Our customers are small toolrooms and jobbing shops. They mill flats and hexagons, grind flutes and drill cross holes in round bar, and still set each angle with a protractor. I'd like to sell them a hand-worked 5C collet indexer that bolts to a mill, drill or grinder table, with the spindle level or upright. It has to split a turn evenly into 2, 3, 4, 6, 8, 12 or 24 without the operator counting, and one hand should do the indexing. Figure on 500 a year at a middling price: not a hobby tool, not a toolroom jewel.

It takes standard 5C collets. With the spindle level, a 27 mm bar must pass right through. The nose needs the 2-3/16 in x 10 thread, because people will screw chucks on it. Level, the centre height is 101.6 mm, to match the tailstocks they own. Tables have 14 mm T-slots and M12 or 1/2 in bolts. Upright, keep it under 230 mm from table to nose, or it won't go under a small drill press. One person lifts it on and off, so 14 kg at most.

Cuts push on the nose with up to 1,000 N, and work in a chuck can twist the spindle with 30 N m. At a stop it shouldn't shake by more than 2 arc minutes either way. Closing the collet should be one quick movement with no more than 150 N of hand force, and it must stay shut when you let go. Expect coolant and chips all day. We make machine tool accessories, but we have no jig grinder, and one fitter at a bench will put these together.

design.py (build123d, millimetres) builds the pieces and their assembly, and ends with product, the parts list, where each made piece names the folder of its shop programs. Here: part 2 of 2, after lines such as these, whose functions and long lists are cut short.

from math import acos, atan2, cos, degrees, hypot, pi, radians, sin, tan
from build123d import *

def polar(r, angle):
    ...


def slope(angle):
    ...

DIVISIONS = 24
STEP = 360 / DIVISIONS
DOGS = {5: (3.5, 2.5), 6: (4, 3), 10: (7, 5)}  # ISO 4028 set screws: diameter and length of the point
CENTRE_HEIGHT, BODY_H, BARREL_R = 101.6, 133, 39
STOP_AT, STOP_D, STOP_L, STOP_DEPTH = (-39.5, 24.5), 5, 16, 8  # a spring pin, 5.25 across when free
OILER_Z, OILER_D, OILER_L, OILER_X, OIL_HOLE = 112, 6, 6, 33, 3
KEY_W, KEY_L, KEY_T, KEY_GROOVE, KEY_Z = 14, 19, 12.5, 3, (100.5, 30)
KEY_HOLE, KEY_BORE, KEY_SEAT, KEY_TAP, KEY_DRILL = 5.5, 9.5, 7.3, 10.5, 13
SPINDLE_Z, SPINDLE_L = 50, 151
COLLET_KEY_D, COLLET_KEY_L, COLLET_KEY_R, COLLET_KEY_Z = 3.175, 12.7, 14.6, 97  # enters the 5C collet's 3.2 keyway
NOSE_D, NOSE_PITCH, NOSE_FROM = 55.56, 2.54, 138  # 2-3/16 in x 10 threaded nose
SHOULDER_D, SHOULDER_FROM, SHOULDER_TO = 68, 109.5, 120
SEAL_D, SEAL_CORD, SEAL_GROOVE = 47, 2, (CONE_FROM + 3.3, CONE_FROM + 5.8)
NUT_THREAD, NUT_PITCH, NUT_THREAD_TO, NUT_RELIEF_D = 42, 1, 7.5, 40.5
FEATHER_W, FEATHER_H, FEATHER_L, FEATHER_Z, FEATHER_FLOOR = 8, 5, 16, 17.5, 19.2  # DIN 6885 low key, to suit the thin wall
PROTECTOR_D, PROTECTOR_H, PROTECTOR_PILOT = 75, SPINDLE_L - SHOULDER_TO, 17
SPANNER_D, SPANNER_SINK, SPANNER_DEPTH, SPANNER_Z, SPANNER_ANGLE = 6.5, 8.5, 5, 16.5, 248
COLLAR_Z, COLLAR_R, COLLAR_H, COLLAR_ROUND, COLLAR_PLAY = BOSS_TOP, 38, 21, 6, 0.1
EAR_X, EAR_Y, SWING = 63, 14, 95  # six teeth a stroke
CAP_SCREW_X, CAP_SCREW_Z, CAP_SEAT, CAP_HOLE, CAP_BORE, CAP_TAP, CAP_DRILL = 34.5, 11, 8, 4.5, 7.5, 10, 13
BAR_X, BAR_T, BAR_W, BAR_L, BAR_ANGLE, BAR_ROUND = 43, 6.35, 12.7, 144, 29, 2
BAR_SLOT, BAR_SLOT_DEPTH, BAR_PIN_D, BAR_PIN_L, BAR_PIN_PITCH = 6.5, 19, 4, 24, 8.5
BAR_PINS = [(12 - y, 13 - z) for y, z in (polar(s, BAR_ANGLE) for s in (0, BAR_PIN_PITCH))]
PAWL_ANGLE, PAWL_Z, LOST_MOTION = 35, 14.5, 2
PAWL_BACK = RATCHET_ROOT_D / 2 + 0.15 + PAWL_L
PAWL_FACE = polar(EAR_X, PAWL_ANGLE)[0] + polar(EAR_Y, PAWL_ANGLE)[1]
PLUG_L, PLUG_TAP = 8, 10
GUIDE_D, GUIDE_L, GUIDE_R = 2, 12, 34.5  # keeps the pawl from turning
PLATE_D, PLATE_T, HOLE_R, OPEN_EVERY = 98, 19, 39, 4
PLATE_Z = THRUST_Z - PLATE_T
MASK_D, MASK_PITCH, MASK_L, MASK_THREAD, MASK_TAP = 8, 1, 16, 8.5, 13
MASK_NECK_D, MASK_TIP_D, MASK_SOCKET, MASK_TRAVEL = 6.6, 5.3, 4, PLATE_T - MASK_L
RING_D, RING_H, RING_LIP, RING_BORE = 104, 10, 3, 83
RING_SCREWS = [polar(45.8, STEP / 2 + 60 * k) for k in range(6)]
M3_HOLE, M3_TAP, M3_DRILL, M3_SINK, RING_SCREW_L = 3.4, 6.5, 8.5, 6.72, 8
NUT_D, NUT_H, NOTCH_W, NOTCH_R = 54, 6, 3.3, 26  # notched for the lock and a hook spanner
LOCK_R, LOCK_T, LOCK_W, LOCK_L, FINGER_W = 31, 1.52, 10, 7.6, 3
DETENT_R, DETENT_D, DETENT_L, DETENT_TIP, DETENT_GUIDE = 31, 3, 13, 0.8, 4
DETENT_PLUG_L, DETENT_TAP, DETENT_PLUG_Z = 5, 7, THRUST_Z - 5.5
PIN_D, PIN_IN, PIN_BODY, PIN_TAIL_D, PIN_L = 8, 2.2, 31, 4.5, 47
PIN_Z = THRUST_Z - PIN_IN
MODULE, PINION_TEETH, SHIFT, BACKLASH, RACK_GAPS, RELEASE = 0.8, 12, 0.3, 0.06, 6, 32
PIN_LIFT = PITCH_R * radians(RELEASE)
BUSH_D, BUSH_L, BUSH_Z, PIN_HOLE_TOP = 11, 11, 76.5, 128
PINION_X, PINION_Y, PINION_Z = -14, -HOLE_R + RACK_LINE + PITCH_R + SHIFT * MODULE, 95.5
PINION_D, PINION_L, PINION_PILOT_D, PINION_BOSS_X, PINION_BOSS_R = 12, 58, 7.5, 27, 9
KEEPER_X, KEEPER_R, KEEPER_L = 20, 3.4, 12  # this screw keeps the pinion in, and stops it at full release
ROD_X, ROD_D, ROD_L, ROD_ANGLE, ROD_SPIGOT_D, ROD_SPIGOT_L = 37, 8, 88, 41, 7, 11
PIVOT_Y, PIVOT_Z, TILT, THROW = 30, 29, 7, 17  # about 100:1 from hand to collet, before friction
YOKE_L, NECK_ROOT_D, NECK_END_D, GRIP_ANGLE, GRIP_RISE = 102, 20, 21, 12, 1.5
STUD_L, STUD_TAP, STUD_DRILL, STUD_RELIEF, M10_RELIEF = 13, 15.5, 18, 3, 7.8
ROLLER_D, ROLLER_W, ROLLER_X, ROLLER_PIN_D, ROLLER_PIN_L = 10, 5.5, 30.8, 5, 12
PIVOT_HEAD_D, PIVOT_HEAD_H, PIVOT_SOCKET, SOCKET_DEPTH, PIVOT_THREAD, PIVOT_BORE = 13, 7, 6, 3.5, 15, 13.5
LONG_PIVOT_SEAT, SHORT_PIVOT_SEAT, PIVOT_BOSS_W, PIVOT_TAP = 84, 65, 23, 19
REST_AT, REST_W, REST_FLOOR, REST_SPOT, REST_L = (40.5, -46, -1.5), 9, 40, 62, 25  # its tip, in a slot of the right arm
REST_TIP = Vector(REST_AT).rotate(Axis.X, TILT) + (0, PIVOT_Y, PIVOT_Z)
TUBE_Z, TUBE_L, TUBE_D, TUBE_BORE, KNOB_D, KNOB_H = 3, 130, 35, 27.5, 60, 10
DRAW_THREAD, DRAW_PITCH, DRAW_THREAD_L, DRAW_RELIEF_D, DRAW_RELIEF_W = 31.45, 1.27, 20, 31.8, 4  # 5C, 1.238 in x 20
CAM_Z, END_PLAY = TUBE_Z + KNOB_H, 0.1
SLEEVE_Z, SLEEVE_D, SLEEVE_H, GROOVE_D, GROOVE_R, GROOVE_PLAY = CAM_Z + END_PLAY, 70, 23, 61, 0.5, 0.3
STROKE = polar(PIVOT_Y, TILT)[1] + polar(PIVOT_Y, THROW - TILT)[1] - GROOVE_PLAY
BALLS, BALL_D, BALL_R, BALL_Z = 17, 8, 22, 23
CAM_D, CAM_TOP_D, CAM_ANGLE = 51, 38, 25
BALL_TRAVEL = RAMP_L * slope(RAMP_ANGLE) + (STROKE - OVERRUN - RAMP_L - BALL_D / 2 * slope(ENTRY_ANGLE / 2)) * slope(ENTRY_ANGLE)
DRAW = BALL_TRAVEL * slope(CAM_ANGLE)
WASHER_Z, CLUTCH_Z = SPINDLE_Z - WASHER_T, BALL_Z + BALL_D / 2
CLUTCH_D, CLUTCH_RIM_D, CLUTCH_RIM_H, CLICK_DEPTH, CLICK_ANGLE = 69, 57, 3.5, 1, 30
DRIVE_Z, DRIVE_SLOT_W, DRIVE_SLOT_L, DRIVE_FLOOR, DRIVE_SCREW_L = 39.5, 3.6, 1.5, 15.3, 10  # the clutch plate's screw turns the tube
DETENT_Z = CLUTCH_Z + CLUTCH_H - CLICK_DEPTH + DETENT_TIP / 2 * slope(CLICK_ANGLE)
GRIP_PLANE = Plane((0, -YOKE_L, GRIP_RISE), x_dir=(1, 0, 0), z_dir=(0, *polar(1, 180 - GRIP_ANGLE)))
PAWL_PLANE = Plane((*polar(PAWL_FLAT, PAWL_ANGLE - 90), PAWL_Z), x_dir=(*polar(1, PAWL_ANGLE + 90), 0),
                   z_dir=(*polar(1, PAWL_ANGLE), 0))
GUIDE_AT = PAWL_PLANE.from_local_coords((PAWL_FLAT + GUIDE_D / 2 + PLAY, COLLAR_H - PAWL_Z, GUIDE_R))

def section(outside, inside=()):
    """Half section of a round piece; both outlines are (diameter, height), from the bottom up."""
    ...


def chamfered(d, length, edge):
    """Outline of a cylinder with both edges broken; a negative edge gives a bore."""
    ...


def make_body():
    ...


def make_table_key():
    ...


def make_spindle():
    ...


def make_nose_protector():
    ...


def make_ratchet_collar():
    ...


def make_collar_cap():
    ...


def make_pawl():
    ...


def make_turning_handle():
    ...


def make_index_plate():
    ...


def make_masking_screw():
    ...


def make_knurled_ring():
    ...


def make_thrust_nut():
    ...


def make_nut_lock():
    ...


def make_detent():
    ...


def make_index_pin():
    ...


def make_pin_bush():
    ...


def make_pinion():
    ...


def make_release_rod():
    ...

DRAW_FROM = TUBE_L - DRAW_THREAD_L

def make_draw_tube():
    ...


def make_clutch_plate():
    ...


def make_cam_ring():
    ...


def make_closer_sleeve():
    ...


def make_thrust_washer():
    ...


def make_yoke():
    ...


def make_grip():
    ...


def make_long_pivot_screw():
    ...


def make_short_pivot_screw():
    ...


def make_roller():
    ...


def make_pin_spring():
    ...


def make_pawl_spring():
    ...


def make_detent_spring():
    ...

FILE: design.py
def bought(outside, socket=0):
    """A round standard part, with a hexagon socket in its top if it has one."""
    with BuildPart() as part:
        revolve(section(outside))
        if socket:
            with BuildSketch(Plane.XY.offset(outside[-1][1])):
                RegularPolygon(socket / 2, 6, major_radius=False)
            extrude(amount=-0.7 * socket, mode=Mode.SUBTRACT)
    return part.part


def cap_screw(d, length):
    head, socket = {3: (5.5, 2.5), 4: (7, 3), 5: (8.5, 4), 6: (10, 5)}[d]
    return bought([(0.8 * d, -length), (d, 0.1 * d - length), (d, 0), (head, 0), (head, 0.9 * d), (head - 0.2 * d, d)], socket)


def dog_screw(d, length):
    dog_d, dog_l = DOGS[d]
    return bought([(dog_d, 0), (dog_d, dog_l), (d, dog_l + 0.5), (d, length)], d / 2)


def dowel(d, length):
    return bought(chamfered(d, length, d / 10))


def spring_pin(d, length):
    with BuildPart() as pin:
        add(dowel(d, length))
        Hole(d / 4)
    return pin.part


def parallel_key():
    with BuildPart() as key:
        with BuildSketch():
            SlotOverall(FEATHER_L, FEATHER_W, rotation=90)
        extrude(amount=FEATHER_H)
    return key.part


def along(at, way):
    return Plane(at, z_dir=way).location


if __name__ == "__main__":
    table_key, masking_screw, roller, ball = make_table_key(), make_masking_screw(), make_roller(), Sphere(BALL_D / 2)
    set_screw = bought([(3.8, -DETENT_PLUG_L), (5, 0.6 - DETENT_PLUG_L), (5, 0)], 2.5)
    sunk_screw = bought([(2.4, -RING_SCREW_L), (3, 0.3 - RING_SCREW_L), (3, (3 - M3_SINK) / 2), (M3_SINK, 0)], 2)
    collar = Pos(0, 0, COLLAR_Z)
    pawl = collar * PAWL_PLANE.location
    plate = Pos(0, 0, PLATE_Z) * Rot(0, 0, -90)
    pinion = Plane((PINION_X, PINION_Y, PINION_Z), x_dir=(0, -1, 0), z_dir=(1, 0, 0)).location
    lever = Pos(0, PIVOT_Y, PIVOT_Z) * Rot(TILT, 0, 0)
    key_places = [Plane((KEY_GROOVE - CENTRE_HEIGHT, 0, z), x_dir=(0, 1, 0), z_dir=(-1, 0, 0)).location for z in KEY_Z]
    mask_places = [plate * Pos(*polar(HOLE_R, k * STEP), MASK_TRAVEL if k % OPEN_EVERY else 0) for k in range(DIVISIONS)]
    ball_ways = [polar(1, k * 360 / BALLS) for k in range(BALLS)]
    assembly = Compound(children=[
        Location() * make_body(),  # Body-1
        *[place * table_key for place in key_places],  # Table key
        *[place * Pos(0, 0, KEY_SEAT) * cap_screw(5, 16) for place in key_places],  # Key screw
        Pos(*STOP_AT, BODY_H - STOP_DEPTH) * spring_pin(STOP_D, STOP_L),  # Stop pin-1
        along((OILER_X, 0, OILER_Z), (1, 0, 0)) * dowel(OILER_D, OILER_L),  # Oiler-1
        Pos(0, 0, SPINDLE_Z) * make_spindle(),  # Spindle-1
        along((0, -COLLET_KEY_R, SPINDLE_Z + COLLET_KEY_Z), (0, -1, 0)) * dowel(COLLET_KEY_D, COLLET_KEY_L),  # Collet key-1
        Pos(0, 0, SPINDLE_Z + SEAL_GROOVE[1] - SEAL_CORD / 2) * Torus((SEAL_D + SEAL_CORD) / 2, SEAL_CORD / 2),  # Seal-1
        Pos(0, 0, SPINDLE_Z + SHOULDER_TO) * Rot(0, 0, SPANNER_ANGLE - 90) * make_nose_protector(),  # Nose protector-1
        collar * make_ratchet_collar(),  # Ratchet collar-1
        collar * make_collar_cap(),  # Collar cap-1
        *[collar * along((s * CAP_SCREW_X, -CAP_SEAT, CAP_SCREW_Z), (0, -1, 0)) * cap_screw(4, 16) for s in (-1, 1)],  # Collar screw
        pawl * Pos(0, 0, PAWL_BACK) * Rot(180, 0, 0) * make_pawl(),  # Pawl-1
        pawl * Pos(0, 0, PAWL_BACK) * make_pawl_spring(),  # Pawl spring-1
        pawl * Pos(0, 0, PAWL_FACE) * cap_screw(6, PLUG_L),  # Pawl plug-1
        collar * along(GUIDE_AT, (0, 0, -1)) * dowel(GUIDE_D, GUIDE_L),  # Pawl guide pin-1
        collar * Plane((BAR_X, *BAR_PINS[0]), (0, *polar(-1, BAR_ANGLE)), (1, 0, 0)).location * make_turning_handle(),  # Turning handle-1
        *[collar * along((EAR_X, *at), (-1, 0, 0)) * spring_pin(BAR_PIN_D, BAR_PIN_L) for at in BAR_PINS],  # Handle pin
        plate * make_index_plate(),  # Index plate-1
        Pos(0, -FEATHER_FLOOR, SPINDLE_Z + FEATHER_Z) * Rot(90, 0, 0) * parallel_key(),  # Plate key-1
        *[place * masking_screw for place in mask_places],  # Masking screw
        plate * Pos(0, 0, -RING_LIP) * make_knurled_ring(),  # Knurled ring-1
        *[plate * along((*at, -RING_LIP), (0, 0, -1)) * sunk_screw for at in RING_SCREWS],  # Ring screw
        plate * Pos(0, 0, -NUT_H) * make_thrust_nut(),  # Thrust nut-1
        plate * Pos(-LOCK_R, 0, -LOCK_T) * make_nut_lock(),  # Nut lock-1
        plate * along((-LOCK_R, 0, -LOCK_T), (0, 0, -1)) * cap_screw(3, 6),  # Lock screw-1
        Pos(DETENT_R, 0, DETENT_Z) * make_detent(),  # Detent-1
        Pos(DETENT_R, 0, DETENT_Z + DETENT_L) * make_detent_spring(),  # Detent spring-1
        Pos(DETENT_R, 0, DETENT_PLUG_Z + DETENT_PLUG_L) * set_screw,  # Detent plug-1
        Pos(0, -HOLE_R, PIN_Z) * make_index_pin(),  # Index pin-1
        Pos(0, -HOLE_R, PIN_Z + PIN_BODY) * make_pin_spring(),  # Pin spring-1
        Pos(0, -HOLE_R, BUSH_Z) * make_pin_bush(),  # Pin bush-1
        pinion * make_pinion(),  # Pinion-1
        pinion * Rot(0, 0, ROD_ANGLE) * along((PINION_D / 2, 0, ROD_X - PINION_X), (1, 0, 0)) * make_release_rod(),  # Release rod-1
        along((KEEPER_X, PINION_Y, PINION_Z - KEEPER_R), (0, 0, -1)) * dog_screw(6, KEEPER_L),  # Keeper screw-1
        Pos(0, 0, TUBE_Z) * make_draw_tube(),  # Draw tube-1
        Pos(0, 0, CAM_Z) * make_cam_ring(),  # Cam ring-1
        Pos(0, 0, SLEEVE_Z) * make_closer_sleeve(),  # Closer sleeve-1
        *[Pos(BALL_R * x, BALL_R * y, BALL_Z) * ball for x, y in ball_ways],  # Ball
        Pos(0, 0, CLUTCH_Z) * make_clutch_plate(),  # Clutch plate-1
        along((0, DRIVE_FLOOR + 0.3, DRIVE_Z), (0, 1, 0)) * dog_screw(5, DRIVE_SCREW_L),  # Clutch screw-1
        Pos(0, 0, WASHER_Z) * make_thrust_washer(),  # Thrust washer-1
        lever * make_yoke(),  # Yoke-1
        lever * GRIP_PLANE.location * make_grip(),  # Grip-1
        *[lever * along((s * ROLLER_X, -PIVOT_Y, 0), (s, 0, 0)) * roller for s in (-1, 1)],  # Roller
        *[lever * along((s * (ROLLER_X + 0.5), -PIVOT_Y, 0), (s, 0, 0)) * dowel(ROLLER_PIN_D, ROLLER_PIN_L) for s in (-1, 1)],  # Roller pin
        along((-LONG_PIVOT_SEAT, PIVOT_Y, PIVOT_Z), (-1, 0, 0)) * make_long_pivot_screw(),  # Long pivot screw-1
        along((SHORT_PIVOT_SEAT, PIVOT_Y, PIVOT_Z), (1, 0, 0)) * make_short_pivot_screw(),  # Short pivot screw-1
        along(REST_TIP, (1, 0, 0)) * dog_screw(10, REST_L),  # Lever stop-1
    ])

    def made(material, finish, *names):
        return {name: {"folder": name.lower().replace(" ", "_"), "material": material, "finish": finish} for name in names}

    def copies(name, count):
        return [f"{name}-{k + 1}" for k in range(count)]

    def put(names, way, travel):
        return {"put": [names] if isinstance(names, str) else names, "from": way, "travel": travel}

    def thread(male, d, pitch, start, end, x=0, y=0):
        return {"male": male, "d": d, "pitch": pitch, "from": [x, y, start], "to": [x, y, end]}

    def joint(name, kind, on, moves, at, axis, **more):
        return {"name": name, "type": kind, "on": on, "moves": moves, "at": at, "axis": axis, **more}

    ABOVE, BELOW, LEFT, RIGHT, NEAR, FAR = [0, 0, 1], [0, 0, -1], [-1, 0, 0], [1, 0, 0], [0, -1, 0], [0, 1, 0]
    pawl_way = list(PAWL_PLANE.z_dir)
    pawl_back, plug_tip = (list((pawl * Pos(0, 0, r)).position) for r in (PAWL_BACK, PAWL_FACE - PLUG_L))
    balls = {f"ball {k + 1}": [f"Ball-{k + 1}"] for k in range(BALLS)}
    pieces = {
        **made("cast iron", "#62655c paint", "Body"),
        **made("ductile iron", "#62655c paint", "Yoke"),
        **made("cast steel", "polished steel", "Ratchet collar", "Collar cap"),
        **made("case-hardening steel 16MnCr5", "steel", "Spindle", "Pinion", "Clutch plate", "Table key"),
        **made("nitriding steel 31CrMoV9", "steel", "Index plate"),
        **made("bearing steel 100Cr6", "steel", "Closer sleeve", "Cam ring", "Roller"),
        **made("tool steel O1", "steel", "Pawl", "Index pin", "Pin bush", "Detent"),
        **made("steel C45", "steel", "Nose protector", "Draw tube", "Grip"),
        **made("alloy steel 42CrMo4", "steel", "Turning handle", "Release rod"),  # all 42CrMo4 is bought quenched and tempered
        **made("free-cutting steel 11SMnPb30", "steel", "Knurled ring", "Thrust nut"),
        **made("alloy steel 42CrMo4", "blackened steel", "Long pivot screw", "Short pivot screw"),
        **made("bolt steel 23MnB4", "blackened steel", "Masking screw"),
        **made("steel DC01", "blackened steel", "Nut lock"),
        **made("spring steel", "steel", "Pin spring", "Pawl spring", "Detent spring", "Thrust washer"),
        "Key screw": {"bought": "ISO4762 M5x16"}, "Collar screw": {"bought": "ISO4762 M4x16"},
        "Ring screw": {"bought": f"ISO10642 M3x{RING_SCREW_L}"}, "Lock screw": {"bought": "ISO4762 M3x6"},
        "Pawl plug": {"bought": f"ISO4762 M6x{PLUG_L}"}, "Detent plug": {"bought": f"ISO4026 M5x{DETENT_PLUG_L}"},
        "Ball": {"bought": f"BALL {BALL_D}"}, "Seal": {"bought": f"ORING {SEAL_D}x{SEAL_CORD}", "material": "rubber NBR"},
        "Pawl guide pin": {"bought": f"ISO2338 {GUIDE_D}x{GUIDE_L}"},
        "Roller pin": {"bought": f"hardened dowel pin ISO 8734 {ROLLER_PIN_D}x{ROLLER_PIN_L}", "material": "bearing steel 100Cr6", "finish": "steel"},
        **{name: {"bought": f"heavy coiled spring pin ISO 8748 {d}x{length}", "material": "spring steel", "finish": "steel"}
           for name, d, length in (("Handle pin", BAR_PIN_D, BAR_PIN_L), ("Stop pin", STOP_D, STOP_L))},
        "Collet key": {"bought": "hardened dowel pin 1/8 x 1/2 in", "material": "steel", "finish": "steel"},
        "Plate key": {"bought": f"parallel key DIN 6885 {FEATHER_W}x{FEATHER_H}x{FEATHER_L}", "material": "steel C45", "finish": "steel"},
        "Oiler": {"bought": "press-in ball oiler DIN 3410 F 6", "material": "brass", "finish": "brass"},
        **{name: {"bought": f"dog point set screw ISO 4028 M{d}x{length} with locking patch", "material": "steel",
                  "finish": "blackened steel", "threads": [thread(True, d, pitch, length, DOGS[d][1])]}
           for name, d, pitch, length in (("Clutch screw", 5, 0.8, DRIVE_SCREW_L), ("Keeper screw", 6, 1, KEEPER_L),
                                          ("Lever stop", 10, 1.5, REST_L))}}
    for name, threads in {
        "Spindle": [thread(True, NUT_THREAD, NUT_PITCH, 0, NUT_THREAD_TO), thread(True, NOSE_D, NOSE_PITCH, SPINDLE_L, NOSE_FROM)],
        "Nose protector": [thread(False, NOSE_D, NOSE_PITCH, PROTECTOR_H, PROTECTOR_PILOT)],
        "Thrust nut": [thread(False, NUT_THREAD, NUT_PITCH, 0, NUT_H)],
        "Draw tube": [thread(False, DRAW_THREAD, DRAW_PITCH, TUBE_L, DRAW_FROM)],
        "Index plate": [thread(False, MASK_D, MASK_PITCH, 0, MASK_TAP, *polar(HOLE_R, k * STEP)) for k in range(DIVISIONS)],
        "Masking screw": [thread(True, MASK_D, MASK_PITCH, 0, MASK_THREAD)],
        "Grip": [thread(True, 10, 1.5, -STUD_RELIEF, -STUD_L)],
        "Long pivot screw": [thread(True, 10, 1.5, -STUD_RELIEF, -PIVOT_THREAD)],
        "Short pivot screw": [thread(True, 10, 1.5, -STUD_RELIEF, -PIVOT_THREAD)],
        "Yoke": [{"male": False, "d": 10, "pitch": 1.5, "from": GRIP_PLANE.origin, "to": GRIP_PLANE.offset(-STUD_TAP).origin}],
        "Body": [{"male": False, "d": 10, "pitch": 1.5, "from": [s * seat, PIVOT_Y, PIVOT_Z], "to": [s * (seat - PIVOT_TAP), PIVOT_Y, PIVOT_Z]}
                 for s, seat in ((-1, LONG_PIVOT_SEAT), (1, SHORT_PIVOT_SEAT))],
    }.items():
        pieces[name]["threads"] = threads
    division = OPEN_EVERY * STEP

    product = {
        "name": "Horizontal/vertical 5C collet indexer",
        "yearly": 500,
        "pieces": pieces,
        "bodies": {
            "frame": ["Body-1"],
            "spindle": ["Spindle-1", "Collet key-1", "Nose protector-1", "Index plate-1", "Plate key-1", "Knurled ring-1",
                        *copies("Masking screw", DIVISIONS), *copies("Ring screw", len(RING_SCREWS)), "Thrust nut-1", "Nut lock-1",
                        "Lock screw-1", "Detent spring-1", "Detent plug-1", "Seal-1"],
            "collar": ["Ratchet collar-1", "Collar cap-1", *copies("Collar screw", 2), "Pawl spring-1", "Pawl plug-1",
                       "Pawl guide pin-1", "Turning handle-1", *copies("Handle pin", 2)],
            "pawl": ["Pawl-1"], "pin": ["Index pin-1"], "pinion": ["Pinion-1", "Release rod-1"], "detent": ["Detent-1"],
            "clutch": ["Clutch plate-1", "Clutch screw-1", "Thrust washer-1"], "tube": ["Draw tube-1", "Cam ring-1"],
            "sleeve": ["Closer sleeve-1"], "lever": ["Yoke-1", "Grip-1", *copies("Roller pin", 2)],
            "left roller": ["Roller-1"], "right roller": ["Roller-2"], **balls},
        "joins": [[a, b, "press"] for a, b in (
            ("Stop pin-1", "Body-1"), ("Oiler-1", "Body-1"), ("Pin bush-1", "Body-1"), ("Collet key-1", "Spindle-1"),
            ("Pawl guide pin-1", "Ratchet collar-1"), ("Handle pin-1", "Ratchet collar-1"), ("Handle pin-2", "Ratchet collar-1"),
            ("Release rod-1", "Pinion-1"), ("Roller pin-1", "Yoke-1"), ("Roller pin-2", "Yoke-1"), ("Index plate-1", "Spindle-1"))]
        + [["Pin bush-1", "Body-1", "glue"],  # retaining compound, so that a light press will do in the iron
           ["Grip-1", "Yoke-1", "glue"], ["Detent plug-1", "Index plate-1", "glue"]],  # thread locker
        "joints": [
            joint("release", "hinge", "frame", "pinion", [KEEPER_X, PINION_Y, PINION_Z], LEFT, range=[0, RELEASE]),
            joint("pin", "slide", "frame", "pin", [0, -HOLE_R, BUSH_Z], ABOVE, range=[0, PIN_LIFT]),
            joint("index", "hinge", "frame", "spindle", [0, 0, OILER_Z], ABOVE, after={"release": RELEASE},
                  holds_by=["Index pin-1", "Index plate-1"]),
            joint("swing", "hinge", "frame", "collar", [0, 0, COLLAR_Z], ABOVE, range=[0, SWING], holds_by="hand"),
            joint("pawl", "slide", "collar", "pawl", pawl_back, pawl_way, range=[-0.15, 2]),
            joint("adjust", "hinge", "spindle", "clutch", [0, 0, WASHER_Z], ABOVE, holds_by=["Detent-1", "Clutch plate-1"]),
            joint("detent", "slide", "spindle", "detent", [DETENT_R, 0, PLATE_Z], ABOVE, range=[0, CLICK_DEPTH]),
            # Shut, the closer needs no hand: the loaded balls grip the sleeve's plain land
            joint("closer", "hinge", "frame", "lever", [0, PIVOT_Y, PIVOT_Z], LEFT, range=[0, THROW], holds_by="hand"),
            joint("left roller", "hinge", "lever", "left roller", (lever * Pos(-ROLLER_X, -PIVOT_Y)).position, LEFT),
            joint("right roller", "hinge", "lever", "right roller", (lever * Pos(ROLLER_X, -PIVOT_Y)).position, RIGHT),
            # Sleeve and balls also turn freely. The closer stands where a collet's thread and spring would hold it;
            # with no collet it slides back until the clutch plate hangs on the sleeve, which the yoke holds
            joint("sleeve", "slide", "clutch", "sleeve", [0, 0, CLUTCH_Z], ABOVE, range=[-END_PLAY, STROKE + END_PLAY]),
            joint("draw", "slide", "clutch", "tube", [0, 0, DRIVE_Z], ABOVE, range=[0, DRAW], holds_by="load"),
            *[joint(name, "slide", "tube", name, [BALL_R * x, BALL_R * y, BALL_Z], Vector(x, y, -slope(CAM_ANGLE)).normalized(),
                    range=[0, hypot(BALL_TRAVEL, DRAW)]) for name, (x, y) in zip(balls, ball_ways)]],
        "stops": [
            {"joint": "release", "at": 0, "between": ["Index pin-1", "Index plate-1"]},
            {"joint": "release", "at": RELEASE, "between": ["Pinion-1", "Keeper screw-1"]},
            {"joint": "swing", "at": 0, "between": ["Ratchet collar-1", "Stop pin-1"]},
            {"joint": "swing", "at": SWING, "between": ["Ratchet collar-1", "Stop pin-1"]},
            {"joint": "closer", "at": 0, "between": ["Closer sleeve-1", "Draw tube-1"]},
            {"joint": "closer", "at": THROW, "between": ["Closer sleeve-1", "Clutch plate-1"]}],
        "couples": [{"follows": "pin", "drive": "release", "ratio": PIN_LIFT / RELEASE, "between": ["Index pin-1", "Pinion-1"]}],
        "followers": [
            {"joint": "pawl", "between": ["Pawl-1", "Spindle-1"], "toward": -1},
            {"joint": "detent", "between": ["Detent-1", "Clutch plate-1"], "toward": -1},
            {"joint": "sleeve", "between": ["Closer sleeve-1", "Roller-1"], "pushed": True},
            *[{"joint": name, "between": [copy, "Closer sleeve-1"], "toward": 1} for name, (copy,) in balls.items()],
            {"joint": "draw", "between": ["Ball-1", "Clutch plate-1"], "toward": 1}],
        "springs": [
            {"copy": "Pin spring-1", "from": ["pin", [0, -HOLE_R, PIN_Z + PIN_BODY]], "to": ["frame", [0, -HOLE_R, PIN_HOLE_TOP]]},
            {"copy": "Pawl spring-1", "from": ["pawl", pawl_back], "to": ["collar", plug_tip]},
            {"copy": "Detent spring-1", "from": ["detent", [DETENT_R, 0, DETENT_Z + DETENT_L]],
             "to": ["spindle", [DETENT_R, 0, DETENT_PLUG_Z]]}],
        "order": [
            {"put": ["Body-1"]}, put("Oiler-1", RIGHT, 20),
            put("Pin bush-1", BELOW, 100), put("Pin spring-1", BELOW, 130), put("Index pin-1", BELOW, 130),
            {"group": "pinion", "steps": [{"put": ["Pinion-1"]}, put("Release rod-1", [0, *polar(-1, ROD_ANGLE)], 30)]},
            put("@pinion", RIGHT, 110), put("Keeper screw-1", BELOW, 100),
            {"group": "spindle", "steps": [{"put": ["Spindle-1"]}, put("Collet key-1", NEAR, 25), put("Seal-1", BELOW, 115)]},
            put("@spindle", ABOVE, 110), put("Plate key-1", NEAR, 8),
            {"group": "plate", "steps": [{"put": ["Index plate-1"]}, put(copies("Masking screw", DIVISIONS), BELOW, 25),
                                         put("Knurled ring-1", BELOW, 20), put(copies("Ring screw", len(RING_SCREWS)), BELOW, 15),
                                         *[put(name, ABOVE, 30) for name in ("Detent-1", "Detent spring-1", "Detent plug-1")]]},
            put("@plate", BELOW, 90), put("Thrust nut-1", BELOW, 70),
            {"put": ["Nut lock-1"], "path": [[0, 4, 0], [0, 0, -70]]}, put("Lock screw-1", BELOW, 70),
            {"group": "collar", "steps": [{"put": ["Ratchet collar-1"]}, put("Pawl guide pin-1", ABOVE, 20)]},
            put("@collar", FAR, 70), put("Collar cap-1", NEAR, 50), put(copies("Collar screw", 2), NEAR, 40),
            put("Pawl-1", pawl_way, 40), put("Pawl spring-1", pawl_way, 25), put("Pawl plug-1", pawl_way, 15),
            put("Turning handle-1", NEAR, 40), put(copies("Handle pin", 2), RIGHT, 30), put("Stop pin-1", ABOVE, 40),
            {"group": "lever", "steps": [
                {"put": ["Yoke-1"]}, put("Roller pin-1", LEFT, 20), put("Roller pin-2", RIGHT, 20),
                put("Roller-1", RIGHT, 10), put("Roller-2", LEFT, 10)]},
            {"group": "closer", "steps": [
                {"put": ["Draw tube-1"]}, put("Cam ring-1", ABOVE, 140), put("Closer sleeve-1", ABOVE, 140),
                *[put(name, ABOVE, 140) for name in copies("Ball", BALLS)], put("Clutch plate-1", ABOVE, 140), put("Clutch screw-1", FAR, 25),
                put("Thrust washer-1", ABOVE, 110), put("@lever", NEAR, 90)]},
            put("@closer", BELOW, 150),
            put("Long pivot screw-1", LEFT, 70), put("Short pivot screw-1", RIGHT, 40), put("Lever stop-1", RIGHT, 40),
            put("Grip-1", [0, *polar(1, 180 - GRIP_ANGLE + TILT)], 20),
            put(copies("Table key", 2), LEFT, 15), put(copies("Key screw", 2), LEFT, 30), put("Nose protector-1", ABOVE, 40)],
        "show": [
            {"move": {"closer": THROW}, "seconds": 0.8}, {"move": {"closer": 0}, "seconds": 0.8},
            {"move": {"release": RELEASE, "swing": LOST_MOTION}, "seconds": 0.8},
            {"move": {"swing": division + LOST_MOTION, "index": division}, "seconds": 1.6},
            {"move": {"release": 0}, "seconds": 0.6}, {"move": {"swing": 0}, "seconds": 1.4}],
        "spec": {
            "mates": [["Spindle-1", "5C spindle"], ["Spindle-1", "2-3/16-10"], ["Draw tube-1", "1.238-20"],
                      ["Table key-1", "tenon 14"], ["Table key-2", "tenon 14"]],
            "work": [{"drive": "closer", "by": "hand", "out": "draw", "travel": 0.7, "newtons": 5000},
                     {"drive": "release", "by": "finger", "out": "pin", "travel": PIN_IN + 0.4}],
            "loads": [{"on": "Spindle-1", "newtons": 1000, "way": BELOW, "at": [0, 0, SPINDLE_Z + SPINDLE_L]},
                      {"joint": "closer", "newtons": 150}, {"joint": "index", "newton_metres": 30}],
            "size": [None, None, SPINDLE_Z + SPINDLE_L], "grams": 12000}}
